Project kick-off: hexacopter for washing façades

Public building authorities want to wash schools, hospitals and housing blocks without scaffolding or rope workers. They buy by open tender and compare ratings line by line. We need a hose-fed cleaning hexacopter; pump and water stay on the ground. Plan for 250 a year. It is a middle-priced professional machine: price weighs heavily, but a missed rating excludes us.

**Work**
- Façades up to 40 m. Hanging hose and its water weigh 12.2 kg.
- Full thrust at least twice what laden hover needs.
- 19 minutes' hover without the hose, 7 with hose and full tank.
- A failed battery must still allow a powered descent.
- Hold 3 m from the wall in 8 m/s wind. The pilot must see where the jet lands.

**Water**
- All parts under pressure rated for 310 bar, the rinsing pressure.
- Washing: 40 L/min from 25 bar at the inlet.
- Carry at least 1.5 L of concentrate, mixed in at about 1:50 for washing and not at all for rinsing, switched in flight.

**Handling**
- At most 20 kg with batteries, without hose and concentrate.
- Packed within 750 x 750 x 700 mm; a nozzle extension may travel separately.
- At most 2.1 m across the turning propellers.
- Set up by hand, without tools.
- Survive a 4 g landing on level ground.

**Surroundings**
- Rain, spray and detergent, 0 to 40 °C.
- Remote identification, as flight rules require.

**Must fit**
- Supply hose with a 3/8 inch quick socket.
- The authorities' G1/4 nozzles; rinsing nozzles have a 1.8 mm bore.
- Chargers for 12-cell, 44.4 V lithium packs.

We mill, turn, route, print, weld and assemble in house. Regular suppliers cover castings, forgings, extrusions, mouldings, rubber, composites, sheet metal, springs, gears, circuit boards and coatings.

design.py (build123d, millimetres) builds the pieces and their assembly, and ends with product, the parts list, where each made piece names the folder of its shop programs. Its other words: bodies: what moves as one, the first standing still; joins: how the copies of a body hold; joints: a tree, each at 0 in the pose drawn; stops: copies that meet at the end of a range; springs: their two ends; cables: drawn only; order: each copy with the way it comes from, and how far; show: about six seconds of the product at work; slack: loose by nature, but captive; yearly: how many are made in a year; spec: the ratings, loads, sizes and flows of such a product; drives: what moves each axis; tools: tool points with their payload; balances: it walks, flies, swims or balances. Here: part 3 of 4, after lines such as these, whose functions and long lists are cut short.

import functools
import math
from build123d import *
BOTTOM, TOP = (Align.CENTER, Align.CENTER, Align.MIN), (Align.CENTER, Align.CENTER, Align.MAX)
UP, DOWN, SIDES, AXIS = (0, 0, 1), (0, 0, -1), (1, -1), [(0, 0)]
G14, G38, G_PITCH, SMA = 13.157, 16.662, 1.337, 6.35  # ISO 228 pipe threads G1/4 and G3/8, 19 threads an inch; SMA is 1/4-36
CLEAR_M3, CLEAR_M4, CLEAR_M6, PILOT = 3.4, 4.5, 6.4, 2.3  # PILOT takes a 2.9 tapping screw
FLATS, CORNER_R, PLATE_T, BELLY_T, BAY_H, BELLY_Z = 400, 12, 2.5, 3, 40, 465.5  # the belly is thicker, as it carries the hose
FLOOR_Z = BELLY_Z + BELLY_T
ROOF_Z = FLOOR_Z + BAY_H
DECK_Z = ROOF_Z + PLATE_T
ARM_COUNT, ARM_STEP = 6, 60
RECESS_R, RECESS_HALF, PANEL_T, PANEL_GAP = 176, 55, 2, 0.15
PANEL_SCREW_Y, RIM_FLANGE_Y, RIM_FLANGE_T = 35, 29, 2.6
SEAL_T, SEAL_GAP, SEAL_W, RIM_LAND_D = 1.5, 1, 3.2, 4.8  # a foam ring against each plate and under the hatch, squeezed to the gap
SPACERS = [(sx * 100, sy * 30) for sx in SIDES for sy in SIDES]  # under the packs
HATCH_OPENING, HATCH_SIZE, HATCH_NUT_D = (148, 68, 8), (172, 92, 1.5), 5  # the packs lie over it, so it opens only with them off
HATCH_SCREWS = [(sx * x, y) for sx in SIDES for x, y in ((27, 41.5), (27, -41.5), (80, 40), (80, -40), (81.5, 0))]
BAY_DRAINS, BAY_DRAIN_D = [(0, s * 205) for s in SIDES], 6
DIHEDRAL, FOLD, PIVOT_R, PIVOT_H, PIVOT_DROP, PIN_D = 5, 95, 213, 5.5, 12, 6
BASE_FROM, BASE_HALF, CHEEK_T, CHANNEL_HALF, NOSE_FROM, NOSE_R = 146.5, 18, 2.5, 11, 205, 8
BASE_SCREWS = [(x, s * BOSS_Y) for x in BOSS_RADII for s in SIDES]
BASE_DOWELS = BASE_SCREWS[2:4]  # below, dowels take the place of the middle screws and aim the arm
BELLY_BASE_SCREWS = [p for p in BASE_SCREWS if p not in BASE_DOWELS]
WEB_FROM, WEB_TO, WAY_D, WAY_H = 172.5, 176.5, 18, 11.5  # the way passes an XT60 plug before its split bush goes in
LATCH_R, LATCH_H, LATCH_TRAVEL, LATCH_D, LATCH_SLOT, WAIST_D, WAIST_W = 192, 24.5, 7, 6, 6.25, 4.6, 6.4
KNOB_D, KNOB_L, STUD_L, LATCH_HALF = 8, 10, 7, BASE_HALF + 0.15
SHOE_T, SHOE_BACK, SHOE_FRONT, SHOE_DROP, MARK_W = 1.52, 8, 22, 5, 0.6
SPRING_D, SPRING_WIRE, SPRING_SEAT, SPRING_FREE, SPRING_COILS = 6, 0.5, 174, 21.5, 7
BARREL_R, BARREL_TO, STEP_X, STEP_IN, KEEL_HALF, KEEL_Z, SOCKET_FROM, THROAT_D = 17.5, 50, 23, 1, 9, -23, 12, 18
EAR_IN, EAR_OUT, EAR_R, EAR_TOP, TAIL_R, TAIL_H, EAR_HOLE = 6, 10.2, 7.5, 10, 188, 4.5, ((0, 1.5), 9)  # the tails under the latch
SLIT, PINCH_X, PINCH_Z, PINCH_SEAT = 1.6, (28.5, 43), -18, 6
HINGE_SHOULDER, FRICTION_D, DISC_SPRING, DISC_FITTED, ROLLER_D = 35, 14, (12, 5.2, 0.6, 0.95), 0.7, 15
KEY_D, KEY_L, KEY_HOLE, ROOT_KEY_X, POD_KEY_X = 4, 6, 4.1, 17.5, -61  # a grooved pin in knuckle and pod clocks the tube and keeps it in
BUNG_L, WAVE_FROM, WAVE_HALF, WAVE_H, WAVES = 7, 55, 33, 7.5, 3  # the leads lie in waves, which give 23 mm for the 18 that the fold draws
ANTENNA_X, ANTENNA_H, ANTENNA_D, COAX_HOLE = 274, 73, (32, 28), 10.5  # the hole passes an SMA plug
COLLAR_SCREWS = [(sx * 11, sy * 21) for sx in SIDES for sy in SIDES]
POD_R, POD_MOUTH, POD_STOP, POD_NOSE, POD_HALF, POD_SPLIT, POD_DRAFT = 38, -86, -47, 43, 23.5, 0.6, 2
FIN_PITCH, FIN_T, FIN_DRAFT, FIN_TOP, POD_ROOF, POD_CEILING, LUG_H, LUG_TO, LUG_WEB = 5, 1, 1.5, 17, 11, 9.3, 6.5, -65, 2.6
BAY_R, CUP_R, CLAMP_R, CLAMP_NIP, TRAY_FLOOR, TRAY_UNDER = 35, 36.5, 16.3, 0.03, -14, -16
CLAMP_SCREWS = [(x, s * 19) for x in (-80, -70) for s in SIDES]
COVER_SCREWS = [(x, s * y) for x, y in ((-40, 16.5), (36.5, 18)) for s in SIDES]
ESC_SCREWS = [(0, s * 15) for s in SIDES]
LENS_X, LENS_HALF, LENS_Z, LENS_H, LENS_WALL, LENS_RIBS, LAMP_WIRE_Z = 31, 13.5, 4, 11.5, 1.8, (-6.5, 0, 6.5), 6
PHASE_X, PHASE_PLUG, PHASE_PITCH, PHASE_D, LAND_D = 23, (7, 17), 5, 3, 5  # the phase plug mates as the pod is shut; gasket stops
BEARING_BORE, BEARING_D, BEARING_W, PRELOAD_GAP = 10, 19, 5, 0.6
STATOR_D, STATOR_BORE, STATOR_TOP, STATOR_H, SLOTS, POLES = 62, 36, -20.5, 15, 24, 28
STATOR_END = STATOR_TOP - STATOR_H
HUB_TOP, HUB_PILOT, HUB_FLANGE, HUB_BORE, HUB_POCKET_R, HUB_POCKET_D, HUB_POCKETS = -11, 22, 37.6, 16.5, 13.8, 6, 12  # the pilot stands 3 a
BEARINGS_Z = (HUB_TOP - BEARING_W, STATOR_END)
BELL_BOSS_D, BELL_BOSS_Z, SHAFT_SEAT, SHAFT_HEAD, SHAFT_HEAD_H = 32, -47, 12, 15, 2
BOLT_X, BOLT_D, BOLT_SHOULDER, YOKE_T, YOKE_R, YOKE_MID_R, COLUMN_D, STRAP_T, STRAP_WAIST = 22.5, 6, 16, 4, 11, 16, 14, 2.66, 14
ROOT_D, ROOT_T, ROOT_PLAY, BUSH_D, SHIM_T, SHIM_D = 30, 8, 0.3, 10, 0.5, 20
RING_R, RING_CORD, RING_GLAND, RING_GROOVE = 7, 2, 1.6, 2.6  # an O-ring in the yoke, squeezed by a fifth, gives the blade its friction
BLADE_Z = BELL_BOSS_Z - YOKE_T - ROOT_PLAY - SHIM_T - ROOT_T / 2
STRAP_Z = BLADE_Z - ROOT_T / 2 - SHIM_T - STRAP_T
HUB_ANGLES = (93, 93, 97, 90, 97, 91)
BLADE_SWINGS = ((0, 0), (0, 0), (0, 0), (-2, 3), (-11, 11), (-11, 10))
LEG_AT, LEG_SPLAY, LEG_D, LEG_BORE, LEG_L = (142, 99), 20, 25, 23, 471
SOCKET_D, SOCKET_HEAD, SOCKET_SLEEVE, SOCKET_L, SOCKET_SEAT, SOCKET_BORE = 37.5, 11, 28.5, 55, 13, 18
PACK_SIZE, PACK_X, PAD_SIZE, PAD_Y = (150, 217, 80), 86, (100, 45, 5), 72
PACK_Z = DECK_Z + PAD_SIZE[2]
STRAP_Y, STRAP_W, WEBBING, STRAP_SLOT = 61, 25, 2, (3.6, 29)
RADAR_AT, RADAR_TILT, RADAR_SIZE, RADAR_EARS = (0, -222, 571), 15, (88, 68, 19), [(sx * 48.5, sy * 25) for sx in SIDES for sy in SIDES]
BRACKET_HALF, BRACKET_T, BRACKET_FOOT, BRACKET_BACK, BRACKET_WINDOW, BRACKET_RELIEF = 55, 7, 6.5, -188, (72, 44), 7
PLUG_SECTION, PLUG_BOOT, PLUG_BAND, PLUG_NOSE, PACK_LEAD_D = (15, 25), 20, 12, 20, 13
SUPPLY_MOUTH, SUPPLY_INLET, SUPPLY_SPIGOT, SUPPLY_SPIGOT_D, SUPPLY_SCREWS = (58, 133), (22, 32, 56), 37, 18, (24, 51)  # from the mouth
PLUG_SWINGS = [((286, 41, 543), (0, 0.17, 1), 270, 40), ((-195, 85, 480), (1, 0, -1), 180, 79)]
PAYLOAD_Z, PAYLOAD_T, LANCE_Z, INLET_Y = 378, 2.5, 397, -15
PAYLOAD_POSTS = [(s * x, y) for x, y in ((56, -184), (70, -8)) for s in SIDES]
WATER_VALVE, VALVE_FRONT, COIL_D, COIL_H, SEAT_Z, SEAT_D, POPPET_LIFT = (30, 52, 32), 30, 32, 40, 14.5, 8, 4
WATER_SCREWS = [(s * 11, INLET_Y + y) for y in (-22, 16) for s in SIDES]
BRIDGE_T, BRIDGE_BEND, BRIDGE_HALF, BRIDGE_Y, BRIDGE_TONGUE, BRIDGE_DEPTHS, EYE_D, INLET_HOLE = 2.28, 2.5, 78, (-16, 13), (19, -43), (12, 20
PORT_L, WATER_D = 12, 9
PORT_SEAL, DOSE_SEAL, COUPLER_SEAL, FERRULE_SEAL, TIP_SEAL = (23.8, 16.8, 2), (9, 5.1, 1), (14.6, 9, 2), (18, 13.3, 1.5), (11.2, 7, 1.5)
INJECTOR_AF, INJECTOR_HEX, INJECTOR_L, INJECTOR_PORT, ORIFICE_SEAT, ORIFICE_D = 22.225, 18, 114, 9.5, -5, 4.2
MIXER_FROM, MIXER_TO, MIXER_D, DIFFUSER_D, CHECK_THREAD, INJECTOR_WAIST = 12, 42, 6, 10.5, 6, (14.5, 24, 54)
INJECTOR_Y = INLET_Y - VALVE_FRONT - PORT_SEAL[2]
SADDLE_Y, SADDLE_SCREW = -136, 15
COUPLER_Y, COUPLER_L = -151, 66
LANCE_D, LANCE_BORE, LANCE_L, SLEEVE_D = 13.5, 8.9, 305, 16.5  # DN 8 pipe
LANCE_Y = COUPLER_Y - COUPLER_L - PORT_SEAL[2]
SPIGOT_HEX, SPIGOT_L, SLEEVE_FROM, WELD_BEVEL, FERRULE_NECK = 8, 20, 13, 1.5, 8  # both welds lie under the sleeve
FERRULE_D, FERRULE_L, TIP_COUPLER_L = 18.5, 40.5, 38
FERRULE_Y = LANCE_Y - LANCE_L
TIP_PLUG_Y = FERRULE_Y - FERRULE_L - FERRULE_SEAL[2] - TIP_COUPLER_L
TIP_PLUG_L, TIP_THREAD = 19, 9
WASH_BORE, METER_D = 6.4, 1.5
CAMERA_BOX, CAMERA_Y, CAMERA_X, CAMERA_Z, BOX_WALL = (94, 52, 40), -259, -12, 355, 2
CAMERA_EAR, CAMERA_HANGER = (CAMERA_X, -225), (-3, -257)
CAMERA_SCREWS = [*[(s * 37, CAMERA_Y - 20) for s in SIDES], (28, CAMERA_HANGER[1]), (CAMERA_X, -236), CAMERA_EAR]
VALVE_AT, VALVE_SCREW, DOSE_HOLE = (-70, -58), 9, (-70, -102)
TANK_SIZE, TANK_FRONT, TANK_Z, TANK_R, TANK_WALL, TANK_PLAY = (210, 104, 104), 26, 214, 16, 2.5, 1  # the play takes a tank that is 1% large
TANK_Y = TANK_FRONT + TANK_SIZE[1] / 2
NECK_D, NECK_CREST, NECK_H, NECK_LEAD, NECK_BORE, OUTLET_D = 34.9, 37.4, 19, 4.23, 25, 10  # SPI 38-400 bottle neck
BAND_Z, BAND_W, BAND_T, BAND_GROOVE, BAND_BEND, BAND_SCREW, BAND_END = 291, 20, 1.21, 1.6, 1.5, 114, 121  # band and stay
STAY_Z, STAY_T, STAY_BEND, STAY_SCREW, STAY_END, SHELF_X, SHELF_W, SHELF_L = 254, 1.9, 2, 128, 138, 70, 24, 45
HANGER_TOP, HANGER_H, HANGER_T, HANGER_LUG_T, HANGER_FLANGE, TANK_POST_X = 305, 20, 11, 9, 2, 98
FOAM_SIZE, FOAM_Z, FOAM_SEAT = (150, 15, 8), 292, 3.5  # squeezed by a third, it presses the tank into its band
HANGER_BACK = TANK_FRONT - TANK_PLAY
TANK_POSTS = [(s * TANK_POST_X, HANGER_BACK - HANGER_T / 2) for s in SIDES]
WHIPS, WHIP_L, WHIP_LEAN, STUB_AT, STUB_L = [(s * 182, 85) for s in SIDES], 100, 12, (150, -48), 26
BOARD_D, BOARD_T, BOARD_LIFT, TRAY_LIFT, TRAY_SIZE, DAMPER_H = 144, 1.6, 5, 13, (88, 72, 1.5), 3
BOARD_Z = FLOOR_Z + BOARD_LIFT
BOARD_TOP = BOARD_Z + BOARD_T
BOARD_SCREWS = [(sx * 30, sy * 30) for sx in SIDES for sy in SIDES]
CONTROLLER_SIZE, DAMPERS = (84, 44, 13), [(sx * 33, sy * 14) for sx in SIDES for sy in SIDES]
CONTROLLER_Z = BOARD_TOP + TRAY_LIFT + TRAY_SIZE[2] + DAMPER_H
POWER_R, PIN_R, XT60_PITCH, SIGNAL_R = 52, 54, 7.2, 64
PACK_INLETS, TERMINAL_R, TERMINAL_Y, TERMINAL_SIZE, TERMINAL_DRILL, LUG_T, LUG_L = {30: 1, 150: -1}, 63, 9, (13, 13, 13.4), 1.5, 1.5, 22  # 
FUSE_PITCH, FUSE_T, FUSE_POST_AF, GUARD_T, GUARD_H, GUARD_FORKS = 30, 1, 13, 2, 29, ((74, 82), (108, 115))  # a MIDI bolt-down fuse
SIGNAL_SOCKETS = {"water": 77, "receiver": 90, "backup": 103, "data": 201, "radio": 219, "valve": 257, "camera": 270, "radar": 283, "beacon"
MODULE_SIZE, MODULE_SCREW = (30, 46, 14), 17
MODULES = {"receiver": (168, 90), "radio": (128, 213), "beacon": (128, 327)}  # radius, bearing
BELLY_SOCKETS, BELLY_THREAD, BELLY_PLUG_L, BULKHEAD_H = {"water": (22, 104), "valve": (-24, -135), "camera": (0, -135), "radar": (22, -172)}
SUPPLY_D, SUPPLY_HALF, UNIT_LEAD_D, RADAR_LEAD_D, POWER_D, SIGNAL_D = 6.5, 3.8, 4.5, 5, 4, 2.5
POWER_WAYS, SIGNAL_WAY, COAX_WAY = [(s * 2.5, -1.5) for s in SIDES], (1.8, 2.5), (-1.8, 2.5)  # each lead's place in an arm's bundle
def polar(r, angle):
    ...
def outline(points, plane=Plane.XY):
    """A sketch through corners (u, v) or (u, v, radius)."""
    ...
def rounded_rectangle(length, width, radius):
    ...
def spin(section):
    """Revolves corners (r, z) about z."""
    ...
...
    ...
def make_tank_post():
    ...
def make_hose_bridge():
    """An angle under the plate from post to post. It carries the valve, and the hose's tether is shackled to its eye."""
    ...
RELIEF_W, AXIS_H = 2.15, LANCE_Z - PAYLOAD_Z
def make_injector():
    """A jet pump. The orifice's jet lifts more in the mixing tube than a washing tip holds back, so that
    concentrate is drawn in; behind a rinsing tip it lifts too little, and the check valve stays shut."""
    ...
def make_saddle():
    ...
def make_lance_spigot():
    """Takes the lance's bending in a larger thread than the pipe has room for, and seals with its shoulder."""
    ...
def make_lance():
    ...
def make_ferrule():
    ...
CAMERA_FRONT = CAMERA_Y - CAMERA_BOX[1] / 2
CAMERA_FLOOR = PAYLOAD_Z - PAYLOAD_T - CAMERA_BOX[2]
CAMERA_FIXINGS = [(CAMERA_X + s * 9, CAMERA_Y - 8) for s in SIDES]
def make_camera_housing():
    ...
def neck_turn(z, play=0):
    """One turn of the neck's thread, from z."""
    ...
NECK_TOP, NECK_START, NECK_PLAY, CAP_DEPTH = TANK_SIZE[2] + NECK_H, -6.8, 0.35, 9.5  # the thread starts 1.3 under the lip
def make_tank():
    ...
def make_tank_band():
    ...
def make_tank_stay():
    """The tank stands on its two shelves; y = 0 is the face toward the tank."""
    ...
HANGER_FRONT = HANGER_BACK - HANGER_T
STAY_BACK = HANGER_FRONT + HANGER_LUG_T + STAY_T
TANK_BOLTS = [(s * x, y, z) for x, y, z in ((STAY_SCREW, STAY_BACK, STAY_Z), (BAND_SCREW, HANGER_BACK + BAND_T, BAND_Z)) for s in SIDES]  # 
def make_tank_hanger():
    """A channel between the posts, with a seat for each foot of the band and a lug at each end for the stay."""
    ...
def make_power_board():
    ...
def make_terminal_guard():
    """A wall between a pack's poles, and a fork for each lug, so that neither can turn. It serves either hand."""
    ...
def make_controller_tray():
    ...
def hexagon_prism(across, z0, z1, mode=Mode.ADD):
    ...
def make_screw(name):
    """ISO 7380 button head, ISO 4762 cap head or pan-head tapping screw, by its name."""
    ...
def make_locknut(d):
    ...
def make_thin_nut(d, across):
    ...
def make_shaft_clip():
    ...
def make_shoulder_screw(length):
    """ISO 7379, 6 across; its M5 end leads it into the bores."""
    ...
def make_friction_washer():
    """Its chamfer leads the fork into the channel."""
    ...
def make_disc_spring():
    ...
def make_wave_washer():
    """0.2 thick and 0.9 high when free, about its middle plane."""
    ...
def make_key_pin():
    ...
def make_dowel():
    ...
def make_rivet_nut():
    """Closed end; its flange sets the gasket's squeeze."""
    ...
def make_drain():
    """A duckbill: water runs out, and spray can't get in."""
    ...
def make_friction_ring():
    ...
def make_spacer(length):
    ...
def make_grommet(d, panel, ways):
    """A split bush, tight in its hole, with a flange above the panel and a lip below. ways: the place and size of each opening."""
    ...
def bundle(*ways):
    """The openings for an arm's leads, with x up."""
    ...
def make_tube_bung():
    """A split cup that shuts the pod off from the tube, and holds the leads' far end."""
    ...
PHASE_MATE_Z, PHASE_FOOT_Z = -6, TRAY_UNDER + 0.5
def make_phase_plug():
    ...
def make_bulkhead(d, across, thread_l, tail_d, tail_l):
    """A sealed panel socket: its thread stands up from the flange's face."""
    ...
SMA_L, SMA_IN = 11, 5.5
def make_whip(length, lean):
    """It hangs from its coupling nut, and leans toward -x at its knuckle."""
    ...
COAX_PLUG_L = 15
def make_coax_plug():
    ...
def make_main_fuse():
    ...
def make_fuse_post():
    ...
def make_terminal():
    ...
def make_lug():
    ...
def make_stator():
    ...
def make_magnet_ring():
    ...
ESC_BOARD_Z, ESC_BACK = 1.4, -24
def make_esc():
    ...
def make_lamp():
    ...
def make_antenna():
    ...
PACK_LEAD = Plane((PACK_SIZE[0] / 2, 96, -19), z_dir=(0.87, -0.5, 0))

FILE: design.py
def make_pack():
    length, depth, high = PACK_SIZE
    with BuildPart() as pack:
        Box(length - 1.5, depth - 4, high - 1.5)
        with Locations([(s * (length / 2 - 6), 0, 0) for s in SIDES]):
            Box(12, depth - 4, high)  # side rails
        with Locations((0, -depth / 2 + 6, 0)):
            Box(length, 12, high)
        with Locations((0, depth / 2 - 14, 0)):
            Box(length, 28, high)
        chamfer(pack.edges().filter_by(Axis.Y).filter_by(lambda e: abs(e.center().X) > length / 2 - 0.1 and abs(e.center().Z) > high / 2 - 0.1), 3)
        with BuildSketch(Plane.XZ.offset(depth / 2)):  # the ribbed front cap
            with GridLocations(19, 22, 7, 3):
                Rectangle(17, 20)
        extrude(amount=-1, mode=Mode.SUBTRACT)
        for y in (12 - depth / 2, depth / 2 - 28, depth / 2 - 9):  # seams of the caps
            with BuildSketch(Plane.XZ.offset(-y)):
                Rectangle(length + 1, high + 1)
                RectangleRounded(length - 2.4, high - 2.4, 4, mode=Mode.SUBTRACT)
            extrude(amount=0.4, both=True, mode=Mode.SUBTRACT)
        corners = [(sx * (length / 2 - 4), sz * (high / 2 - 4.5)) for sx in SIDES for sz in SIDES]
        drill([hole((x, s * depth / 2, z), (0, -s, 0), 4.5, 2) for x, z in corners for s in SIDES])  # the caps' screws
        with Locations(PACK_LEAD):
            Cylinder(9, 20)
    return pack.part


def make_strap():
    length, high = PACK_SIZE[0], PACK_Z + PACK_SIZE[2] - ROOF_Z
    loop = lambda grow: [(sx * (length / 2 + grow), z, r + grow) for sx, z, r in ((1, -grow, 0.2), (1, high + grow, 3), (-1, high + grow, 3), (-1, -grow, 0.2))]
    with BuildPart() as strap:
        extrude(outline(loop(WEBBING), Plane.XZ), STRAP_W / 2, both=True)
        extrude(outline(loop(0), Plane.XZ), STRAP_W / 2, both=True, mode=Mode.SUBTRACT)
        with BuildSketch(Plane.XY.offset(high + WEBBING)):  # the hook tab, folded back through the buckle
            with Locations((20, 0)):
                RectangleRounded(84, STRAP_W - 1, 9)
        extrude(amount=1.5)
        with Locations((-28, 0, high)):
            Box(9, STRAP_W + 6, 4.5, align=BOTTOM)
    return strap.part


def make_radar():
    length, high, thick = RADAR_SIZE
    with BuildPart() as radar:
        extrude(rounded_rectangle(length, high, 7), thick, dir=UP)
        fillet(radar.edges().group_by(Axis.Z)[-1], 3)
        with BuildSketch():
            with Locations([(x * 0.93, y) for x, y in RADAR_EARS]):
                SlotOverall(18, 11)
        extrude(amount=3)
        with Locations([(x, s * high / 2, 7) for x in range(-28, 29, 14) for s in SIDES]):
            Box(11, 4, 6, mode=Mode.SUBTRACT)
        with Locations([(-length / 2, y, 10) for y in (-13, 13)]):
            Box(2, 23, 7, mode=Mode.SUBTRACT)
        drill([hole((sx * (length / 2 - 8), sy * (high / 2 - 8), thick), DOWN, 3, 0.6) for sx in SIDES for sy in SIDES])
        with Locations(Plane((length / 2, -4, 9), z_dir=(1, 0, 0))):
            Cylinder(5, 8, align=BOTTOM)
        drill([hole((x, y, 0), UP, CLEAR_M3, 3) for x, y in RADAR_EARS])
    return radar.part


CAMERA_LENS = Plane((CAMERA_X, CAMERA_FRONT, CAMERA_Z), z_dir=(0, -1, 0))


def make_camera():
    floor = CAMERA_FLOOR + BOX_WALL
    with BuildPart() as camera:
        with Locations((CAMERA_X, CAMERA_Y - 3, floor)):
            Box(32, 38, 2 * (CAMERA_Z - floor), align=BOTTOM)
        with Locations((*CAMERA_HANGER, PAYLOAD_Z - PAYLOAD_T)):
            Cylinder(5, 5, align=TOP)
        barrel_section = [(0, -5), (12, -5), (12, 0.3), (17, 0.3), (17, 8), (14, 10), (14, 15), (13, 16), (8.5, 16), (7.5, 13), (0, 13)]
        with Locations(CAMERA_LENS):
            add(revolve(outline(barrel_section, Plane.XZ), Axis.Z, mode=Mode.PRIVATE))
        drill([hole((*CAMERA_HANGER, PAYLOAD_Z - PAYLOAD_T), DOWN, 3, 7), *(hole((x, y, floor), UP, 3, 7) for x, y in CAMERA_FIXINGS)])
    return camera.part


def make_camera_glass():
    with BuildPart() as glass:
        Cylinder(7.4, 0.8, align=BOTTOM)
    return glass.part


def make_box(size, holes=()):
    with BuildPart() as box:
        extrude(rounded_rectangle(*size[:2], min(size[:2]) / 12), size[2], dir=UP)
        drill([hole((x, y, 0), UP, 3, 7) for x, y in holes])
    return box.part


POPPET_D, POPPET_L = 9, 25


def make_water_valve():
    """An angle valve: in from below, out forward."""
    width, length, high = WATER_VALVE
    with BuildPart() as valve:
        with Locations((0, length / 2 - VALVE_FRONT, 0)):
            Box(width, length, high, align=BOTTOM)
        chamfer(valve.edges().filter_by(Axis.Y).group_by(Axis.Z)[-1], 3)
        with Locations((0, 0, high)):
            Cylinder(COIL_D / 2, COIL_H, align=BOTTOM)
        with Locations((0, COIL_D / 2, high + COIL_H / 2)):
            Box(14, 16, 14)
        outlet = (0, -VALVE_FRONT, AXIS_H)
        drill([hole((0, 0, 0), UP, G38, PORT_L), hole((0, 0, 0), UP, SEAT_D, SEAT_Z), hole((0, 0, SEAT_Z), UP, 14, 2 * (AXIS_H - SEAT_Z)),
               hole((0, 0, SEAT_Z), UP, POPPET_D + 0.06, POPPET_L + POPPET_LIFT), hole(outlet, (0, 1, 0), G38, PORT_L), hole(outlet, (0, 1, 0), WATER_D - 1, VALVE_FRONT),
               *(hole((x, y - INLET_Y, 0), UP, 4, 9) for x, y in WATER_SCREWS)])
    return valve.part


def make_water_poppet():
    with BuildPart() as poppet:
        Cylinder(POPPET_D / 2, POPPET_L, align=BOTTOM)
    return poppet.part


def make_inlet_plug():
    """The 3/8 inch quick plug for the ground hose."""
    with BuildPart() as plug:
        spin([(0, -34), (6.2, -34), (7.1, -33), (7.1, -24), (8.7, -22.5), (8.7, -20), (7.1, -18.5), (7.1, -15.5), (8.7, -14), (8.7, 0), (G38 / 2, 0), (G38 / 2, PORT_L), (0, PORT_L)])
        hexagon_prism(22, -8, 0)
        drill([hole((0, 0, PORT_L), DOWN, WATER_D, 50)])
    return plug.part


def make_lance_coupler():
    with BuildPart() as coupler:
        spin(solid_of([(9, 0), (9, 22), (12.5, 23), (14, 25), (14, 30), (13, 31), (13, 39), (14, 40), (14, 46), (9, 48), (9, COUPLER_L)]))
        hexagon_prism(22, 0, 20)
        hexagon_prism(22, 53, COUPLER_L)
        drill([hole((0, 0, 0), UP, WATER_D, COUPLER_L), hole((0, 0, 0), UP, G38, 12), hole((0, 0, COUPLER_L), DOWN, G38, 12)])
    return coupler.part


TIP_POCKET, TIP_STUD = TIP_THREAD + TIP_SEAL[2] - 0.5, 11


def make_tip_coupler():
    """A 1/4 inch quick socket with a nozzle's own plug in it. Plug and nozzle stay over 50 clear of the blades."""
    rear = -TIP_COUPLER_L
    with BuildPart() as coupler:
        spin(solid_of([(G14 / 2, rear - TIP_STUD), (G14 / 2, rear), (7.5, rear), (7.5, rear + 12), (11, rear + 13), (11, -6), (10, -5), (6, -5), (6, 0)]))
        hexagon_prism(19, rear, rear + 9)
        hexagon_prism(19, 0, TIP_PLUG_L)
        drill([hole((0, 0, TIP_PLUG_L), DOWN, 7, 90), hole((0, 0, TIP_PLUG_L), DOWN, G14, TIP_POCKET)])
    return coupler.part


def make_fan_nozzle(bore):
    with BuildPart() as nozzle:
        spin([(3.5, -TIP_THREAD), (G14 / 2, -TIP_THREAD), (G14 / 2, 0), (6.5, 0), (6.5, 16), (5.5, 17), (bore / 2, 17), (bore / 2, 12), (3.5, 10)])
        hexagon_prism(14.3, 0, 11)
        drill([hole((0, 0, 0), UP, 7, 10), hole((0, 0, 0), UP, bore, 17)])
        with Locations((0, 0, 17)):
            Box(14, bore / 2, 5, mode=Mode.SUBTRACT)
    return nozzle.part


def make_orifice():
    with BuildPart() as orifice:
        spin([(ORIFICE_D / 2, -10), (3.2, -10), (4, -9.2), (4, 0), (4.75, 0), (4.75, 4), (ORIFICE_D / 2, 4)])
        hexagon_prism(5, 1, 4, Mode.SUBTRACT)
    return orifice.part


def make_check_valve():
    with BuildPart() as valve:
        spin([(METER_D / 2, -CHECK_THREAD), (2.5, -CHECK_THREAD), (2.5, 0), (4, 0), (4, 14), (2.2, 14), (2.2, 22), (METER_D / 2, 22)])
        hexagon_prism(9, 0, 8)
        drill([hole((0, 0, 0), UP, METER_D, 9)])
    return valve.part


VALVE_PORT_Z, VALVE_PORT_Y, VALVE_H = -22, 22, 52


def make_valve():
    with BuildPart() as valve:
        Box(26, 24, 28, align=TOP)
        Cylinder(11, VALVE_H, align=TOP)
        with Locations(Plane((0, 0, VALVE_PORT_Z), z_dir=(0, 1, 0))):
            Cylinder(2.5, 2 * VALVE_PORT_Y)
        drill([hole((s * VALVE_SCREW, 0, 0), DOWN, 3, 7) for s in SIDES])
    return valve.part


def make_tank_cap():
    with BuildPart() as cap:
        bore, skirt = NECK_D / 2 + NECK_PLAY, NECK_CREST / 2 + 2
        spin([(bore, -CAP_DEPTH), (skirt, -CAP_DEPTH), (skirt, 2.5, 1.5), (0.5, 2.5), (0.5, 0), (bore, 0)])
        for turn in (-2, -1, 0):
            add(neck_turn(NECK_START + turn * NECK_LEAD, NECK_PLAY), mode=Mode.SUBTRACT)
    return cap.part


def make_foam_strip():
    with BuildPart() as strip:
        Box(*FOAM_SIZE)
    return strip.part


def make_strainer():
    with BuildPart() as strainer:
        spin([(1.5, -18), (2.5, -18), (2.5, -8), (5, -7), (8, -3), (8, 0), (OUTLET_D / 2 + 0.35, 0), (OUTLET_D / 2 + 0.35, 5), (4.5, 6), (4.5, 9), (1.5, 9)])
    return strainer.part


def plug_section(play=0):
    return rounded_rectangle(*(v + 2 * play for v in PLUG_SECTION), 5 + play)


def make_plug_band():
    with BuildPart() as band:
        extrude(plug_section(), PLUG_BAND, dir=UP)
    return band.part


def make_plug_nose():
    with BuildPart() as nose:
        extrude(plug_section(), PLUG_NOSE, dir=UP)
        chamfer(nose.edges().group_by(Axis.Z)[-1], 0.8)
        with Locations([(s * PLUG_SECTION[0] / 2, y, 3) for s in SIDES for y in (-5, 0, 5)]):  # ribs
            Box(1.4, 2, PLUG_NOSE, align=BOTTOM, mode=Mode.SUBTRACT)
        drill([hole((0, s * 6, PLUG_NOSE), DOWN, 7, 14) for s in SIDES])
    return nose.part


def make_plug_boot():
    with BuildPart() as boot:
        loft([plug_section(), Pos(0, 0, -PLUG_BOOT) * rounded_rectangle(14, 15, 6)])
    return boot.part


SPIGOT_DROP = PLATE_T + 1.5


def make_supply_inlet():
    """Right-angled and potted; its leads leave through the deck in a sealed spigot."""
    width, high, length = SUPPLY_INLET
    foot = -high / 2
    with BuildPart() as inlet:
        extrude(outline([(foot, 0), (-foot, 0), (-foot, length / 2), (foot + 10, length), (foot, length)], Plane.YZ), width / 2, both=True)
        extrude(plug_section(0.25), PLUG_NOSE + 0.3, dir=UP, mode=Mode.SUBTRACT)
        chamfer(inlet.faces().sort_by(Axis.Z)[0].inner_wires()[0].edges(), 1)
        with Locations(Plane((0, foot, SUPPLY_SPIGOT), z_dir=(0, -1, 0))):
            Cylinder(SUPPLY_SPIGOT_D / 2, SPIGOT_DROP, align=BOTTOM)
        drill([hole((0, foot, z), (0, 1, 0), 3, 7) for z in SUPPLY_SCREWS])
    return inlet.part


def make_power_socket(width, high):
    """A keyed board socket with its lead's plug in it."""
    with BuildPart() as socket:
        keyed = [(-width / 2, 0), (width / 2 - 2, 0), (width / 2, 2), (width / 2, high - 2), (width / 2 - 2, high), (-width / 2, high)]
        extrude(outline(keyed, Plane.YZ), POWER_SOCKET_L, dir=(1, 0, 0))
    return socket.part


POWER_SOCKET_L, SIGNAL_SOCKET = 32, (8, 12, 4.4)
PACKS = [Pos(PACK_X, 0, PACK_Z + PACK_SIZE[2] / 2), Pos(-PACK_X, 0, PACK_Z + PACK_SIZE[2] / 2) * Rot(0, 180, 0)]
PLUGS = [Pos(at) * Location((0, 0, 0), about, -angle) * Pos(at).inverse() * inlet * Pos(0, 0, -PLUG_BAND - push) for inlet, (at, about, angle, push) in zip(INLETS, PLUG_SWINGS)]
PANELS = [b * Pos(RECESS_R - PANEL_T, 0, BAY_H / 2) * Rot(90 - 90 * s, 0, 0) * Pos(0, PANEL_Y, 0) * Location(Plane.YZ) for b in BASES for s in SIDES]
ACROSS = Rot(-90, 0, 0)
VALVE = Pos(*VALVE_AT, PAYLOAD_Z - PAYLOAD_T)
INJECTOR = on_lance(INJECTOR_Y) * Rot(0, 0, -90)
CHECK_VALVE = INJECTOR * Pos(0, -INJECTOR_AF / 2 - DOSE_SEAL[2], INJECTOR_PORT) * Rot(90, 0, 0)
TANK = Pos(0, TANK_Y, TANK_Z)
WATER = Pos(0, INLET_Y, PAYLOAD_Z)
HINGES = [b * Pos(PIVOT_R, 0, PIVOT_H) * ACROSS for b in BASES]  # z runs along the bolt
BUSHES = [b * Pos(WEB_FROM, 0, WAY_H) * Rot(0, -90, 0) for b in BASES]
AERIALS = [Pos(*at, 0) * Rot(0, 0, 0 if at[0] > 0 else 180) for at in [*WHIPS, STUB_AT]]
AERIAL_Z = FLOOR_Z - SMA_L + SMA_IN
M3X6, M3X8, M3X10, M3X12, M3X16 = (f"ISO7380 M3x{length}" for length in (6, 8, 10, 12, 16))
M4X8, M4X10, M4X12, M4X20 = (f"ISO7380 M4x{length}" for length in (8, 10, 12, 20))
M6X8, M4X30, CAP_M3X16, CAP_M3X50, SEAL_WASHER = "ISO7380 M6x8", "ISO4762 M4x30", "ISO4762 M3x16", "ISO4762 M3x50", (7, 3.2, 0.5)
TAP9, TAP13, TAP16, TAP19 = (f"TAPPING 2.9x{length}" for length in (9.5, 13, 16, 19))
STRAPS = [Pos(sx * PACK_X, sy * STRAP_Y, ROOF_Z) for sx in SIDES for sy in SIDES]
DECK_RIM_SCREWS = [p for p in RIM_SCREWS if p not in BRACKET_SCREWS]


def down(points, z, places=(Pos(),)):
    """Places for screws that go in from above."""
    return [place * Pos(x, y, z) for place in places for x, y in points]


def up(points, z, places=(Pos(),)):
    return [place * FLIP for place in down(points, z, places)]


def copies(piece, places):
    return [place * piece for place in places]


if __name__ == "__main__":
    assembly = Compound(children=[
        Pos(0, 0, BELLY_Z) * make_bottom_plate(),  # Bottom plate-1
        Pos(0, 0, ROOF_Z) * make_top_plate(),  # Top plate-1
        *copies(make_bay_gasket(), [Pos(0, 0, z) for z in (FLOOR_Z + SEAL_GAP - SEAL_T, ROOF_Z - SEAL_GAP)]),  # Bay gasket
        *copies(make_drain(), down(BAY_DRAINS, FLOOR_Z)),  # Bay drain
        Pos(0, 0, DECK_Z + SEAL_GAP) * make_hatch(),  # Hatch-1
        Pos(0, 0, DECK_Z + SEAL_GAP - SEAL_T) * make_hatch_gasket(),  # Hatch gasket-1
        *copies(make_rivet_nut(), down(HATCH_SCREWS, DECK_Z)),  # Hatch nut
        *copies(make_screw(M3X6), down(HATCH_SCREWS, DECK_Z + SEAL_GAP + HATCH_SIZE[2])),  # Hatch screw
        *copies(make_rim_corner(), [b * Rot(0, 0, ARM_STEP / 2) * Pos(0, 0, BAY_H / 2) for b in BASES]),  # Rim corner
        *copies(make_root_panel(), PANELS),  # Root panel
        *copies(make_screw(M3X10), down([PANEL_HOLES[0][0]], PANEL_T, PANELS)),  # Panel screw
        *copies(make_locknut(3), up([PANEL_HOLES[0][0]], -RIM_FLANGE_T, PANELS)),  # Panel nut
        *copies(make_screw(TAP13), up(RIM_SCREWS, BELLY_Z) + down(DECK_RIM_SCREWS, DECK_Z)),  # Rim screw
        *copies(make_spacer(BAY_H), down(SPACERS, FLOOR_Z)),  # Spacer
        *copies(make_screw(M3X8), up(SPACERS, BELLY_Z) + down(SPACERS, DECK_Z)),  # Spacer screw
        *copies(make_hinge_base(), BASES),  # Hinge base
        *copies(make_screw(M3X8), up(BELLY_BASE_SCREWS, BELLY_Z, STATIONS) + down(BASE_SCREWS, DECK_Z, STATIONS)),  # Base screw
        *copies(make_dowel(), down(BASE_DOWELS, BELLY_Z, STATIONS)),  # Base dowel
        *copies(make_grommet(WAY_D, WEB_TO - WEB_FROM, bundle(SIGNAL_WAY)), [b for k, b in enumerate(BUSHES) if k not in ANTENNA_ARMS]),  # Arm grommet
        *copies(make_grommet(WAY_D, WEB_TO - WEB_FROM, bundle(SIGNAL_WAY, COAX_WAY)), [BUSHES[k] for k in ANTENNA_ARMS]),  # Antenna grommet
        *copies(make_latch_spring(), [b * Pos(SPRING_SEAT, 0, LATCH_H) * ALONG_X for b in BASES]),  # Latch spring
        *copies(make_latch_pin(), [b * Pos(LATCH_R, 0, LATCH_H) * ACROSS for b in BASES]),  # Latch pin
        *copies(make_latch_shoe(), [b * Pos(LATCH_R, y, LATCH_H) * Rot(90, 0, 0) for b in BASES for y in (LATCH_HALF + SHOE_T, -LATCH_HALF)]),  # Latch shoe
        *copies(make_latch_knob(), [b * Pos(LATCH_R, s * (LATCH_HALF + SHOE_T), LATCH_H) * Rot(-90 * s, 0, 0) for b in BASES for s in SIDES]),  # Latch knob
        *copies(make_shoulder_screw(HINGE_SHOULDER), down(AXIS, BASE_HALF, HINGES)),  # Hinge bolt
        *copies(make_disc_spring(), up(AXIS, -BASE_HALF, HINGES)),  # Hinge spring
        *copies(make_locknut(5), up(AXIS, -BASE_HALF - DISC_FITTED, HINGES)),  # Hinge nut
        *copies(make_friction_washer(), [h * side * Pos(0, 0, EAR_OUT) for h in HINGES for side in (Pos(), FLIP)]),  # Hinge washer
        *copies(sleeve(ROLLER_D, PIN_D + 0.2, 2 * EAR_IN - 0.5, 0.25 - EAR_IN), HINGES),  # Cable roller
        *copies(make_knuckle(), ARMS),  # Knuckle
        *copies(make_screw(CAP_M3X16), [a * Pos(x, PINCH_SEAT, PINCH_Z) * ACROSS for a in ARMS for x in PINCH_X]),  # Pinch screw
        *copies(make_arm_tube(), [a * Pos(SOCKET_FROM, 0, 0) * ALONG_X for k, a in enumerate(ARMS) if k not in ANTENNA_ARMS]),  # Arm tube
        *copies(make_antenna_tube(), [ARMS[k] * Pos(SOCKET_FROM, 0, 0) * ALONG_X for k in ANTENNA_ARMS]),  # Antenna tube
        *copies(make_key_pin(), [a * Pos(ROOT_KEY["at"]) * ACROSS for a in ARMS]),  # Knuckle pin
        *copies(make_key_pin(), [p * Pos(POD_KEY["at"]) for p in PODS]),  # Pod pin
        *copies(make_tube_bung(), [p * Pos(POD_STOP, 0, 0) * Rot(0, -90, 0) for p in PODS]),  # Tube bung
        *copies(make_antenna_collar(), COLLARS),  # Antenna collar
        *copies(make_collar_cap(), COLLARS),  # Collar cap
        *copies(make_screw(TAP16), up(COLLAR_SCREWS, -COLLAR_LUG, COLLARS)),  # Collar screw
        *copies(make_antenna(), [c * UPRIGHT for c in COLLARS]),  # Antenna
        *copies(make_screw(M3X10), up(ANTENNA_SCREWS, -ANTENNA_SEAT, [c * UPRIGHT for c in COLLARS])),  # Antenna screw
        *copies(make_coax_plug(), down(AXIS, SMA_IN - ANTENNA_STUD, [c * UPRIGHT for c in COLLARS])),  # Coax plug
        *copies(make_pod_cover(), PODS),  # Pod cover
        *copies(make_pod_tray(), [p * FLIP for p in PODS]),  # Pod tray
        *copies(make_pod_gasket(), [p * Pos(0, 0, -GASKET_T / 2) for p in PODS]),  # Pod gasket
        *copies(make_phase_plug(), PODS),  # Phase plug
        *copies(make_screw(M3X12), down(CLAMP_SCREWS, LUG_H, PODS)),  # Clamp screw
        *copies(make_screw(M3X16), down(COVER_SCREWS, POD_ROOF, PODS)),  # Cover screw
        *copies(make_esc(), PODS),  # Motor controller
        *copies(sleeve(*SEAL_WASHER), down(ESC_SCREWS, POD_ROOF, PODS)),  # Controller washer

        *copies(make_screw(M3X6), down(ESC_SCREWS, POD_ROOF + SEAL_WASHER[2], PODS)),  # Controller screw
        *copies(make_lamp(), [p * Pos(LENS_X + 6, 0, LENS_Z) for p in PODS]),  # Lamp
        *copies(make_lens(), [p * Pos(0, 0, LENS_Z) for p in PODS]),  # Lens
        *copies(make_stator_hub(), PODS),  # Stator hub
        *copies(make_screw(M3X8), down(HUB_SCREWS, TRAY_FLOOR, PODS)),  # Hub screw
        *copies(make_stator(), PODS),  # Stator
        *copies(sleeve(BEARING_D, 13.4, BEARING_W), [p * Pos(0, 0, z) for p in PODS for z in BEARINGS_Z]),  # Bearing outer ring
        *copies(sleeve(12.9, BEARING_BORE, BEARING_W), [p * Pos(0, 0, z) for p in PODS for z in BEARINGS_Z]),  # Bearing inner ring
        *copies(make_wave_washer(), down(AXIS, PRELOAD_Z + PRELOAD_GAP / 2, PODS)),  # Wave washer
        *copies(make_bearing_spacer(), down(AXIS, STATOR_END + BEARING_W, ROTORS)),  # Bearing spacer
        *copies(make_motor_shaft(), ROTORS),  # Motor shaft
        *copies(sleeve(13, BEARING_BORE + 0.1, SHIM_T), down(AXIS, HUB_TOP, ROTORS)),  # Shaft washer
        *copies(make_shaft_clip(), down(AXIS, SHAFT_GROOVE[1] + 0.02, ROTORS)),  # Shaft clip
        *copies(make_bell(), ROTORS),  # Bell
        *copies(make_magnet_ring(), ROTORS),  # Magnet ring
        *copies(make_yoke(), [r * Pos(0, 0, BELL_BOSS_Z - YOKE_T) for r in ROTORS]),  # Yoke
        *copies(make_screw(M3X10), up(YOKE_SCREWS, BELL_BOSS_Z - YOKE_T, ROTORS)),  # Yoke screw
        *copies(make_hub_strap(), [r * Pos(0, 0, STRAP_Z) for r in ROTORS]),  # Hub strap
        *copies(make_screw(M4X8), up(AXIS, STRAP_Z, ROTORS)),  # Strap screw
        *copies(make_shoulder_screw(BOLT_SHOULDER), [b * Pos(0, 0, BELL_BOSS_Z) for pair in BOLTS for b in pair]),  # Blade bolt
        *copies(sleeve(SHIM_D, BOLT_D + 0.2, SHIM_T), [b * Pos(0, 0, z) for pair in BOLTS for b in pair for z in (BLADE_Z + ROOT_T / 2, STRAP_Z + STRAP_T)]),  # Blade washer
        *copies(make_friction_ring(), [b * Pos(0, 0, BLADE_Z + ROOT_T / 2 + SHIM_T + RING_GLAND / 2) for pair in BOLTS for b in pair]),  # Friction ring
        *copies(make_locknut(5), [b * Pos(0, 0, BELL_BOSS_Z - BOLT_SHOULDER) * FLIP for pair in BOLTS for b in pair]),  # Blade nut
        *copies(sleeve(BUSH_D, BOLT_D + 0.02, ROOT_T, -ROOT_T / 2), [b for pair in BLADES for b in pair]),  # Blade bush
        *copies(make_blade_ccw(), [b for pair in BLADES[0::2] for b in pair]),  # Blade CCW
        *copies(make_blade_cw(), [b for pair in BLADES[1::2] for b in pair]),  # Blade CW
        *copies(make_leg_socket(), LEGS),  # Leg socket
        *copies(make_leg_post(), down(AXIS, BELLY_T, LEG_TOPS)),  # Leg post
        *copies(make_screw(CAP_M3X50), down(LEG_SCREWS, DECK_Z)),  # Leg screw
        *copies(make_leg_tube(), [leg * Pos(0, 0, -SOCKET_SEAT - LEG_L) for leg in LEGS]),  # Leg tube
        *copies(make_foot(), [leg * Pos(0, 0, -SOCKET_SEAT - LEG_L) for leg in LEGS]),  # Foot
        *copies(make_pack_clip(), CLIPS),  # Pack clip
        *copies(make_pack_stop(), STOPS),  # Pack stop
        *copies(make_screw(TAP9), up(DECK_FITTINGS, ROOF_Z)),  # Deck screw
        *copies(make_pack_pad(), [Pos(sx * PACK_X, sy * PAD_Y, DECK_Z) for sx in SIDES for sy in SIDES]),  # Pack pad
        *copies(make_pack(), PACKS),  # Pack
        *copies(make_strap(), STRAPS),  # Strap
        *copies(make_strap_trough(), STRAPS),  # Strap trough
        *copies(make_plug_boot(), PLUGS),  # Pack plug boot
        *copies(make_plug_band(), PLUGS),  # Pack plug
        *copies(make_plug_nose(), down(AXIS, PLUG_BAND, PLUGS)),  # Pack plug nose
        *copies(make_supply_inlet(), INLETS),  # Supply inlet
        *copies(make_screw(M3X8), up(INLET_SCREWS, ROOF_Z)),  # Inlet screw
        Pos(0, 0, DECK_Z) * make_radar_bracket(),  # Radar bracket-1
        *copies(make_screw(TAP19), down(BRACKET_SCREWS, DECK_Z + BRACKET_FOOT)),  # Bracket screw
        RADAR * make_radar(),  # Radar-1
        *copies(make_screw(TAP9), down(RADAR_EARS, 3, [RADAR])),  # Radar screw
        *copies(make_bulkhead(BELLY_THREAD, 11, BELLY_T + BULKHEAD_H, 10, BELLY_PLUG_L), down(BELLY_SOCKETS.values(), BELLY_Z)),  # Belly socket
        *copies(make_thin_nut(BELLY_THREAD, 10), down(BELLY_SOCKETS.values(), FLOOR_Z)),  # Belly nut
        *copies(make_bulkhead(SMA, 8, SMA_L, 4.5, BULKHEAD_H), up(AXIS, FLOOR_Z, AERIALS)),  # Antenna socket
        *copies(make_thin_nut(SMA, 8), up(AXIS, BELLY_Z, AERIALS)),  # Antenna nut
        *copies(make_whip(WHIP_L, WHIP_LEAN), down(AXIS, AERIAL_Z, AERIALS[:2])),  # Radio antenna
        *copies(make_whip(STUB_L, 0), down(AXIS, AERIAL_Z, AERIALS[2:])),  # Beacon antenna
        Pos(0, 0, BOARD_Z) * make_power_board(),  # Power board-1
        *copies(make_power_socket(15.6, 8.2), [s * Pos(POWER_R, 0, BOARD_TOP) for s in STATIONS]),  # Arm socket
        *copies(make_terminal(), TERMINALS),  # Supply terminal
        *copies(make_lug(), LUGS),  # Supply lug
        *copies(make_main_fuse(), FUSES),  # Main fuse
        *copies(make_fuse_post(), down(FUSE_POSTS, FLOOR_Z)),  # Fuse post
        *copies(make_screw(M6X8), up(FUSE_POSTS, BELLY_Z) + down(AXIS, FUSE_T, FUSES) + down(AXIS, LUG_T, LUGS)),  # Terminal screw
        *copies(make_terminal_guard(), [Pos(0, 0, FLOOR_Z) * Rot(0, 0, bearing) for bearing in PACK_INLETS]),  # Terminal guard
        *copies(make_box(SIGNAL_SOCKET), [Rot(0, 0, a) * Pos(SIGNAL_R + 3, 0, BOARD_TOP) for a in SIGNAL_SOCKETS.values()]),  # Signal socket
        *copies(make_spacer(BOARD_LIFT), down(BOARD_SCREWS, FLOOR_Z)),  # Board spacer
        *copies(sleeve(5.5, 2, BOARD_LIFT), down([polar(TERMINAL_R, bearing) for bearing in PACK_INLETS], FLOOR_Z)),  # Board rest
        *copies(make_spacer(TRAY_LIFT), down(BOARD_SCREWS, BOARD_TOP)),  # Tray spacer
        *copies(make_screw(M3X16), up(BOARD_SCREWS, BELLY_Z)),  # Board screw
        Pos(0, 0, BOARD_TOP + TRAY_LIFT) * make_controller_tray(),  # Controller tray-1
        *copies(make_screw(M3X6), down(BOARD_SCREWS, CONTROLLER_Z - DAMPER_H)),  # Tray screw
        *copies(make_box((12, 12, DAMPER_H)), down(DAMPERS, CONTROLLER_Z - DAMPER_H)),  # Damper
        Pos(0, 0, CONTROLLER_Z) * make_box(CONTROLLER_SIZE),  # Flight controller-1
        MODULE_PLACES["receiver"] * make_box(MODULE_SIZE, [(0, s * MODULE_SCREW) for s in SIDES]),  # Satellite receiver-1
        MODULE_PLACES["radio"] * make_box(MODULE_SIZE, [(0, s * MODULE_SCREW) for s in SIDES]),  # Radio-1
        MODULE_PLACES["beacon"] * make_box(MODULE_SIZE, [(0, s * MODULE_SCREW) for s in SIDES]),  # Beacon-1
        *copies(make_screw(M3X8), up(MODULE_SCREWS, BELLY_Z)),  # Module screw
        *copies(make_payload_post(), down(PAYLOAD_POSTS, PAYLOAD_Z)),  # Payload post
        *copies(make_tank_post(), down(TANK_POSTS, HANGER_TOP)),  # Tank post
        *copies(make_screw(M4X10), down(PAYLOAD_POSTS + TANK_POSTS, FLOOR_Z) + up(PAYLOAD_POSTS[:2], PAYLOAD_Z - PAYLOAD_T)),  # Post screw
        Pos(0, 0, PAYLOAD_Z - PAYLOAD_T) * make_payload_plate(),  # Payload plate-1
        Pos(0, 0, PAYLOAD_Z - PAYLOAD_T) * make_hose_bridge(),  # Hose bridge-1
        *copies(make_screw(M4X12), up(WATER_SCREWS + PAYLOAD_POSTS[2:], PAYLOAD_Z - PAYLOAD_T - BRIDGE_T)),  # Bridge screw
        WATER * make_water_valve(),  # Water valve-1
        WATER * Pos(0, 0, SEAT_Z) * make_water_poppet(),  # Water poppet-1
        WATER * Pos(0, 0, -PORT_SEAL[2]) * make_inlet_plug(),  # Inlet plug-1
        *copies(sleeve(*PORT_SEAL), [WATER * FLIP, on_lance(INJECTOR_Y) * FLIP, on_lance(LANCE_Y) * FLIP]),  # Port seal
        CHECK_VALVE * FLIP * sleeve(*DOSE_SEAL),  # Dose seal-1
        on_lance(INJECTOR_Y - INJECTOR_L) * sleeve(*COUPLER_SEAL),  # Coupler seal-1
        on_lance(FERRULE_Y - FERRULE_L) * sleeve(*FERRULE_SEAL),  # Ferrule seal-1
        on_lance(TIP_PLUG_Y - TIP_PLUG_L + TIP_POCKET) * sleeve(*TIP_SEAL),  # Tip seal-1
        INJECTOR * make_injector(),  # Injector-1
        INJECTOR * Pos(0, 0, ORIFICE_SEAT) * FLIP * make_orifice(),  # Orifice-1
        CHECK_VALVE * make_check_valve(),  # Check valve-1
        Pos(0, SADDLE_Y, PAYLOAD_Z) * make_saddle(),  # Saddle-1
        *copies(make_screw(TAP13), up(SADDLE_SCREWS, PAYLOAD_Z - PAYLOAD_T) + down(CAMERA_SCREWS, PAYLOAD_Z)),  # Payload screw
        on_lance(COUPLER_Y) * make_lance_coupler(),  # Lance coupler-1
        on_lance(LANCE_Y) * make_lance_spigot(),  # Lance spigot-1
        on_lance(LANCE_Y) * make_lance(),  # Lance-1
        on_lance(LANCE_Y) * sleeve(SLEEVE_D, LANCE_D + 0.06, LANCE_L - SLEEVE_FROM, SLEEVE_FROM),  # Lance sleeve-1
        on_lance(FERRULE_Y) * make_ferrule(),  # Ferrule-1
        on_lance(TIP_PLUG_Y) * make_tip_coupler(),  # Tip coupler-1
        on_lance(TIP_PLUG_Y - TIP_PLUG_L + TIP_POCKET - TIP_SEAL[2] - TIP_THREAD) * make_fan_nozzle(WASH_BORE),  # Wide fan nozzle-1
        Pos(0, 0, CAMERA_FLOOR) * make_camera_housing(),  # Camera housing-1
        Pos() * make_camera(),  # Camera-1
        Location(CAMERA_LENS) * Pos(0, 0, 13) * make_camera_glass(),  # Camera glass-1
        *copies(make_screw(M3X8), up(CAMERA_FIXINGS, CAMERA_FLOOR) + down([*VALVE_SCREWS, CAMERA_HANGER], PAYLOAD_Z)),  # Unit screw
        VALVE * make_valve(),  # Dosing valve-1
        Pos() * make_tank_hanger(),  # Tank hanger-1
        *copies(make_screw(M4X30), up(TANK_POSTS, HANGER_TOP - HANGER_H)),  # Hanger screw
        Pos(0, (HANGER_FRONT + FOAM_SEAT + TANK_FRONT + BAND_GROOVE) / 2, FOAM_Z) * make_foam_strip(),  # Foam strip-1
        TANK * make_tank(),  # Tank-1
        TANK * Pos(0, 0, NECK_TOP) * make_tank_cap(),  # Tank cap-1
        TANK * make_strainer(),  # Strainer-1
        Pos(0, HANGER_BACK, BAND_Z) * make_tank_band(),  # Tank band-1
        Pos(0, STAY_BACK, STAY_Z) * make_tank_stay(),  # Tank stay-1
        *copies(make_screw(M4X20), [Pos(x, HANGER_FRONT, z) * Rot(90, 0, 0) for x, _, z in TANK_BOLTS]),  # Tank screw
        *copies(make_locknut(4), [Pos(at) * ACROSS for at in TANK_BOLTS]),  # Tank nut
    ])


# ---------------------------------------------------------------- the product

ARM_RANGE = range(ARM_COUNT)


def nth(name, k, count=1):
    """The k-th set of count copies."""
    return [f"{name}-{k * count + i + 1}" for i in range(count)]


def every(name, count):
    return nth(name, 0, count)


def by_antenna(k, plain, with_antenna):
    return f"{with_antenna}-{ANTENNA_ARMS.index(k) + 1}" if k in ANTENNA_ARMS else f"{plain}-{[i for i in ARM_RANGE if i not in ANTENNA_ARMS].index(k) + 1}"


def tube_of(k):
    return by_antenna(k, "Arm tube", "Antenna tube")


def grommet_of(k):
    return by_antenna(k, "Arm grommet", "Antenna grommet")


def blades_of(k):
    return nth("Blade CW" if k % 2 else "Blade CCW", k // 2, 2)


def sets(k, counts):
    return [copy for name, count in counts.items() for copy in nth(name, k, count)]


def bodies_of(k):
    arm = {"Knuckle": 1, "Hinge washer": 2, "Pinch screw": 2, "Knuckle pin": 1, "Pod pin": 1, "Tube bung": 1, "Pod cover": 1, "Pod tray": 1, "Pod gasket": 1, "Phase plug": 1, "Clamp screw": 4,
           "Cover screw": 4, "Motor controller": 1, "Controller washer": 2, "Controller screw": 2, "Lamp": 1, "Lens": 1, "Stator hub": 1, "Hub screw": 4, "Stator": 1, "Bearing outer ring": 2, "Wave washer": 1}
    antenna = sets(ANTENNA_ARMS.index(k), {"Antenna collar": 1, "Collar cap": 1, "Collar screw": 4, "Antenna": 1, "Antenna screw": 2, "Coax plug": 1}) if k in ANTENNA_ARMS else []
    rotor = {"Bearing inner ring": 2, "Bearing spacer": 1, "Motor shaft": 1, "Shaft washer": 1, "Shaft clip": 1, "Bell": 1, "Magnet ring": 1, "Yoke": 1, "Yoke screw": 4, "Hub strap": 1,
             "Strap screw": 1, "Blade bolt": 2, "Blade washer": 4, "Friction ring": 2, "Blade nut": 2}
    n = k + 1
    return {f"latch {n}": sets(k, {"Latch pin": 1, "Latch shoe": 2, "Latch knob": 2}), f"arm {n}": [*sets(k, arm), tube_of(k), *antenna], f"rotor {n}": sets(k, rotor),
            **{f"blade {n}{side}": list(pair) for side, pair in zip("ab", zip(blades_of(k), nth("Blade bush", k, 2)))}}


BLADE_STOP, BLADE_STOW = (-113.5, 115.5), 87


def stowed(k):
    """Both blades laid back along the arm."""
    n, (a, b), off = k + 1, BLADE_SWINGS[k], 90 - HUB_ANGLES[k]
    return {f"blade {n}a": BLADE_STOW + off - a, f"blade {n}b": -BLADE_STOW + off - b}


def joints_of(k):
    n, stop = k + 1, BLADE_STOP if k % 2 == 0 else (-BLADE_STOP[1], -BLADE_STOP[0])
    return [{"name": f"latch {n}", "type": "slide", "on": "frame", "moves": f"latch {n}", "at": spot(BASES[k], LATCH_R, 0, LATCH_H), "axis": way(BASES[k], -1, 0, 0), "range": [0, LATCH_TRAVEL]},
            {"name": f"fold {n}", "type": "hinge", "on": "frame", "moves": f"arm {n}", "at": spot(BASES[k], PIVOT_R, 0, PIVOT_H), "axis": way(BASES[k], 0, 1, 0), "range": [0, FOLD],
             "after": {f"latch {n}": LATCH_TRAVEL, **stowed(k)}, "holds_by": [f"Latch pin-{n}", f"Knuckle-{n}"]},
            {"name": f"rotor {n}", "type": "hinge", "on": f"arm {n}", "moves": f"rotor {n}", "at": spot(PODS[k], z=STATOR_END), "axis": way(PODS[k], *UP)},
            *[{"name": f"blade {n}{side}", "type": "hinge", "on": f"rotor {n}", "moves": f"blade {n}{side}", "at": spot(BLADES[k][i]), "axis": way(PODS[k], *UP),
               "range": [end - BLADE_SWINGS[k][i] for end in stop], "holds_by": [nth("Blade washer", k, 4)[2 * i], blades_of(k)[i]]} for i, side in enumerate("ab")]]


def panels_of(k):
    """The two root panels on a rim corner."""
    return 2 * k, (2 * k + 3) % (2 * ARM_COUNT)


def joins_of(k):
    one = lambda name: f"{name}-{k + 1}"
    outer, inner = nth("Bearing outer ring", k, 2), nth("Bearing inner ring", k, 2)
    joins = [[one("Knuckle"), tube_of(k), "clamp"], [one("Pod cover"), tube_of(k), "clamp"], [one("Pod tray"), tube_of(k), "clamp"],
             [one("Knuckle pin"), one("Knuckle"), "press"], [one("Pod pin"), one("Pod cover"), "press"], [one("Tube bung"), tube_of(k), "press"],
             [one("Lens"), one("Pod cover"), "glue"], [one("Lamp"), one("Pod cover"), "glue"], [one("Phase plug"), one("Pod tray"), "glue"],
             [one("Stator"), one("Stator hub"), "glue"], [one("Magnet ring"), one("Bell"), "glue"], [one("Motor shaft"), one("Bell"), "press"],
             [outer[1], one("Stator hub"), "press"], *[[ring, one("Motor shaft"), "press"] for ring in inner], [one("Shaft clip"), one("Motor shaft"), "snap"],
             *[[bush, blade, "press"] for bush, blade in zip(nth("Blade bush", k, 2), blades_of(k))],
             *[[washer, one("Knuckle"), "glue"] for washer in nth("Hinge washer", k, 2)], *[[dowel, one("Hinge base"), "press"] for dowel in nth("Base dowel", k, 2)],
             *[[f"Root panel-{i + 1}", one("Rim corner"), "glue"] for i in panels_of(k)], [grommet_of(k), one("Hinge base"), "press"],
             [one("Arm socket"), "Power board-1", "solder"]]
    if k in ANTENNA_ARMS:
        joins += [[f"{half}-{ANTENNA_ARMS.index(k) + 1}", tube_of(k), "clamp"] for half in ("Antenna collar", "Collar cap")]
    return joins


def point(body, place, at, heading):
    return [body, spot(place, *at), way(place, *heading)]


def fixed(at, heading, place=Pos()):
    return point("frame", place, at, heading)


def cable(d, colour, points):
    return {"d": d, "finish": colour if " " in colour else f"{colour} rubber", "through": points}


OUTWARD, LEAD_Z = (1, 0, 0), BOARD_TOP + 4.1


def along_arm(k, y, dz):
    """From the bay through the bush, over the roller, which keeps the fold's bend wide, and in waves along the tube."""
    on_arm = lambda x, z: point(f"arm {k + 1}", ARMS[k], (x, y, z + dz), OUTWARD)
    over_roller = PIVOT_H + ROLLER_D / 2 + POWER_D
    return [*[fixed((r, y, h + dz), OUTWARD, BASES[k]) for r, h in ((BASE_FROM + 12, WAY_H), (WEB_TO + 2, WAY_H), (PIVOT_R - 2, over_roller))],
            on_arm(WAVE_FROM - WAVE_HALF, 0), *[on_arm(WAVE_FROM + i * WAVE_HALF, WAVE_H * (-1) ** (i + 1)) for i in range(2 * WAVES + 1)]]

def arm_cables(k):
    arm, pod, station = f"arm {k + 1}", PODS[k], STATIONS[k]
    to_esc = lambda y, dz, pad: [point(arm, pod, at, OUTWARD) for at in ((POD_MOUTH - 30, y, dz - WAVE_H), (POD_KEY_X, y, dz), (POD_STOP + 2, y, dz), (ESC_BACK, pad, dz))]
    power = [cable(POWER_D, colour, [fixed((POWER_R + POWER_SOCKET_L, s * XT60_PITCH / 2, LEAD_Z), OUTWARD, station), *along_arm(k, *at), *to_esc(*at, s * 3.6)])
             for s, at, colour in zip(SIDES, POWER_WAYS, ("red", "black"))]
    (x, y), port_z = polar(1, ARM_STEP * k), CONTROLLER_Z + 6
    port = fixed((x * CONTROLLER_SIZE[0] / 2, 0, port_z), (x, 0, 0)) if abs(y) < 0.1 else fixed((44 * x, math.copysign(CONTROLLER_SIZE[1] / 2, y), port_z), (0, y, 0))
    signal = cable(SIGNAL_D, "white", [port, fixed((112, SIGNAL_WAY[0], LEAD_Z + 3.5), OUTWARD, station), *along_arm(k, *SIGNAL_WAY), *to_esc(*SIGNAL_WAY, 0)])
    phases = [cable(PHASE_D, "black", [point(arm, pod, (PHASE_X, i * PHASE_PITCH, z), DOWN) for z in (PHASE_FOOT_Z, STATOR_TOP + 2.6)]) for i in (-1, 0, 1)]
    lamp = cable(1.6, "grey", [point(arm, pod, (21, 0, LAMP_WIRE_Z), OUTWARD), point(arm, pod, (LENS_X + 3, 0, LAMP_WIRE_Z), OUTWARD)])
    return [*power, signal, *phases, lamp]


def handed(s, *rows):
    """Points (x, y, z, heading) in the bay's right half, or mirrored into its left."""
    return [fixed((s * x, y, z), (s * u, v, w)) for x, y, z, (u, v, w) in rows]


UNDER_ROOF = ROOF_Z - 7.5


def coax(k, s):
    start = MODULES["receiver"][0] - MODULE_SIZE[0] / 2
    bay = handed(s, (12, start, FLOOR_Z + 9, (0, -1, 0)), (24, 95, UNDER_ROOF - 3, (0.7, -0.7, 0.2)), (112, 64, UNDER_ROOF, (0.9, -0.5, 0)), (134, 24, UNDER_ROOF - 8, (0.1, -1, -0.4)))
    return cable(SIGNAL_D, "black", [*bay, *along_arm(k, *COAX_WAY), point(f"arm {k + 1}", ARMS[k] * Pos(ANTENNA_X, 0, 0) * UPRIGHT, (0, 0, SMA_IN - ANTENNA_STUD - COAX_PLUG_L), UP)])


def aerial_lead(module, side, between, at):
    """From the SMA port in a module's end to a socket in the belly."""
    return cable(SIGNAL_D, "black", [fixed((0, side * MODULE_SIZE[1] / 2, 8), (0, side, 0), MODULE_PLACES[module]), *between, fixed((*at, FLOOR_Z + BULKHEAD_H), DOWN)])


def to_whip(s):
    return handed(s, (140, -8, UNDER_ROOF, (0.2, 1, 0)), (170, 70, UNDER_ROOF - 6, (0.6, 0.8, -0.3)))


def socket_end(name, inward=True):
    return fixed((SIGNAL_R + 7, 0, BOARD_TOP + 2.2), (-1 if inward else 1, 0, 0), Rot(0, 0, SIGNAL_SOCKETS[name]))


def supply_leads(i):
    """From an inlet's spigot to the lugs on the fuse's post and on the minus terminal."""
    s, (x, y), foot, level = SIDES[i], INLET_SPIGOTS[0], DECK_Z - SPIGOT_DROP, BOARD_TOP + TERMINAL_SIZE[2] + 4
    plus = handed(s, (x + SUPPLY_HALF, y, foot, DOWN), (54, 121, level - 6, (0.8, -0.6, 0)), (101, 86, level, (0.9, -0.4, 0)), (114, 67, level, (0, -1, 0)))
    minus = handed(s, (x - SUPPLY_HALF, y, foot, DOWN), (42, 116, level - 6, (0.6, -0.8, 0)), (79, 68, level, (0, -1, 0)))
    return [cable(SUPPLY_D, colour, [*run, fixed((LUG_L, 0, 3.8), (-1, 0, 0), lug)]) for colour, run, lug in zip(("red", "black"), (plus, minus), LUGS[2 * i:])]


def pack_lead(i):
    return cable(PACK_LEAD_D, "black", [point("frame", PACKS[i] * Location(PACK_LEAD), (0, 0, 10), UP), *[point(f"plug {i + 1}", PLUGS[i], (0, 0, z), UP) for z in (-PLUG_BOOT - 70, -PLUG_BOOT)]])


def belly_end(name):
    return fixed((*BELLY_SOCKETS[name], BELLY_Z - BELLY_PLUG_L), UP)


def belly_lead(name):
    """From a belly socket to the power board."""
    (x, y), inward = BELLY_SOCKETS[name], -math.copysign(1, BELLY_SOCKETS[name][1])
    return cable(3, "black", [fixed((x, y, FLOOR_Z + BULKHEAD_H), UP), fixed((x, y + 11 * inward, FLOOR_Z + BULKHEAD_H + 11), (0, inward, 0)), socket_end(name)])


def link(name, at, heading):
    """From the power board up to the flight controller."""
    turn = Rot(0, 0, SIGNAL_SOCKETS[name])
    return cable(3, "black", [socket_end(name, False), fixed((SIGNAL_R + 19, 0, BOARD_TOP + 13), UP, turn), fixed((SIGNAL_R + 7, 0, CONTROLLER_Z + 6), (-1, 0, 0), turn),
                              fixed((*at, CONTROLLER_Z + 6), heading)])
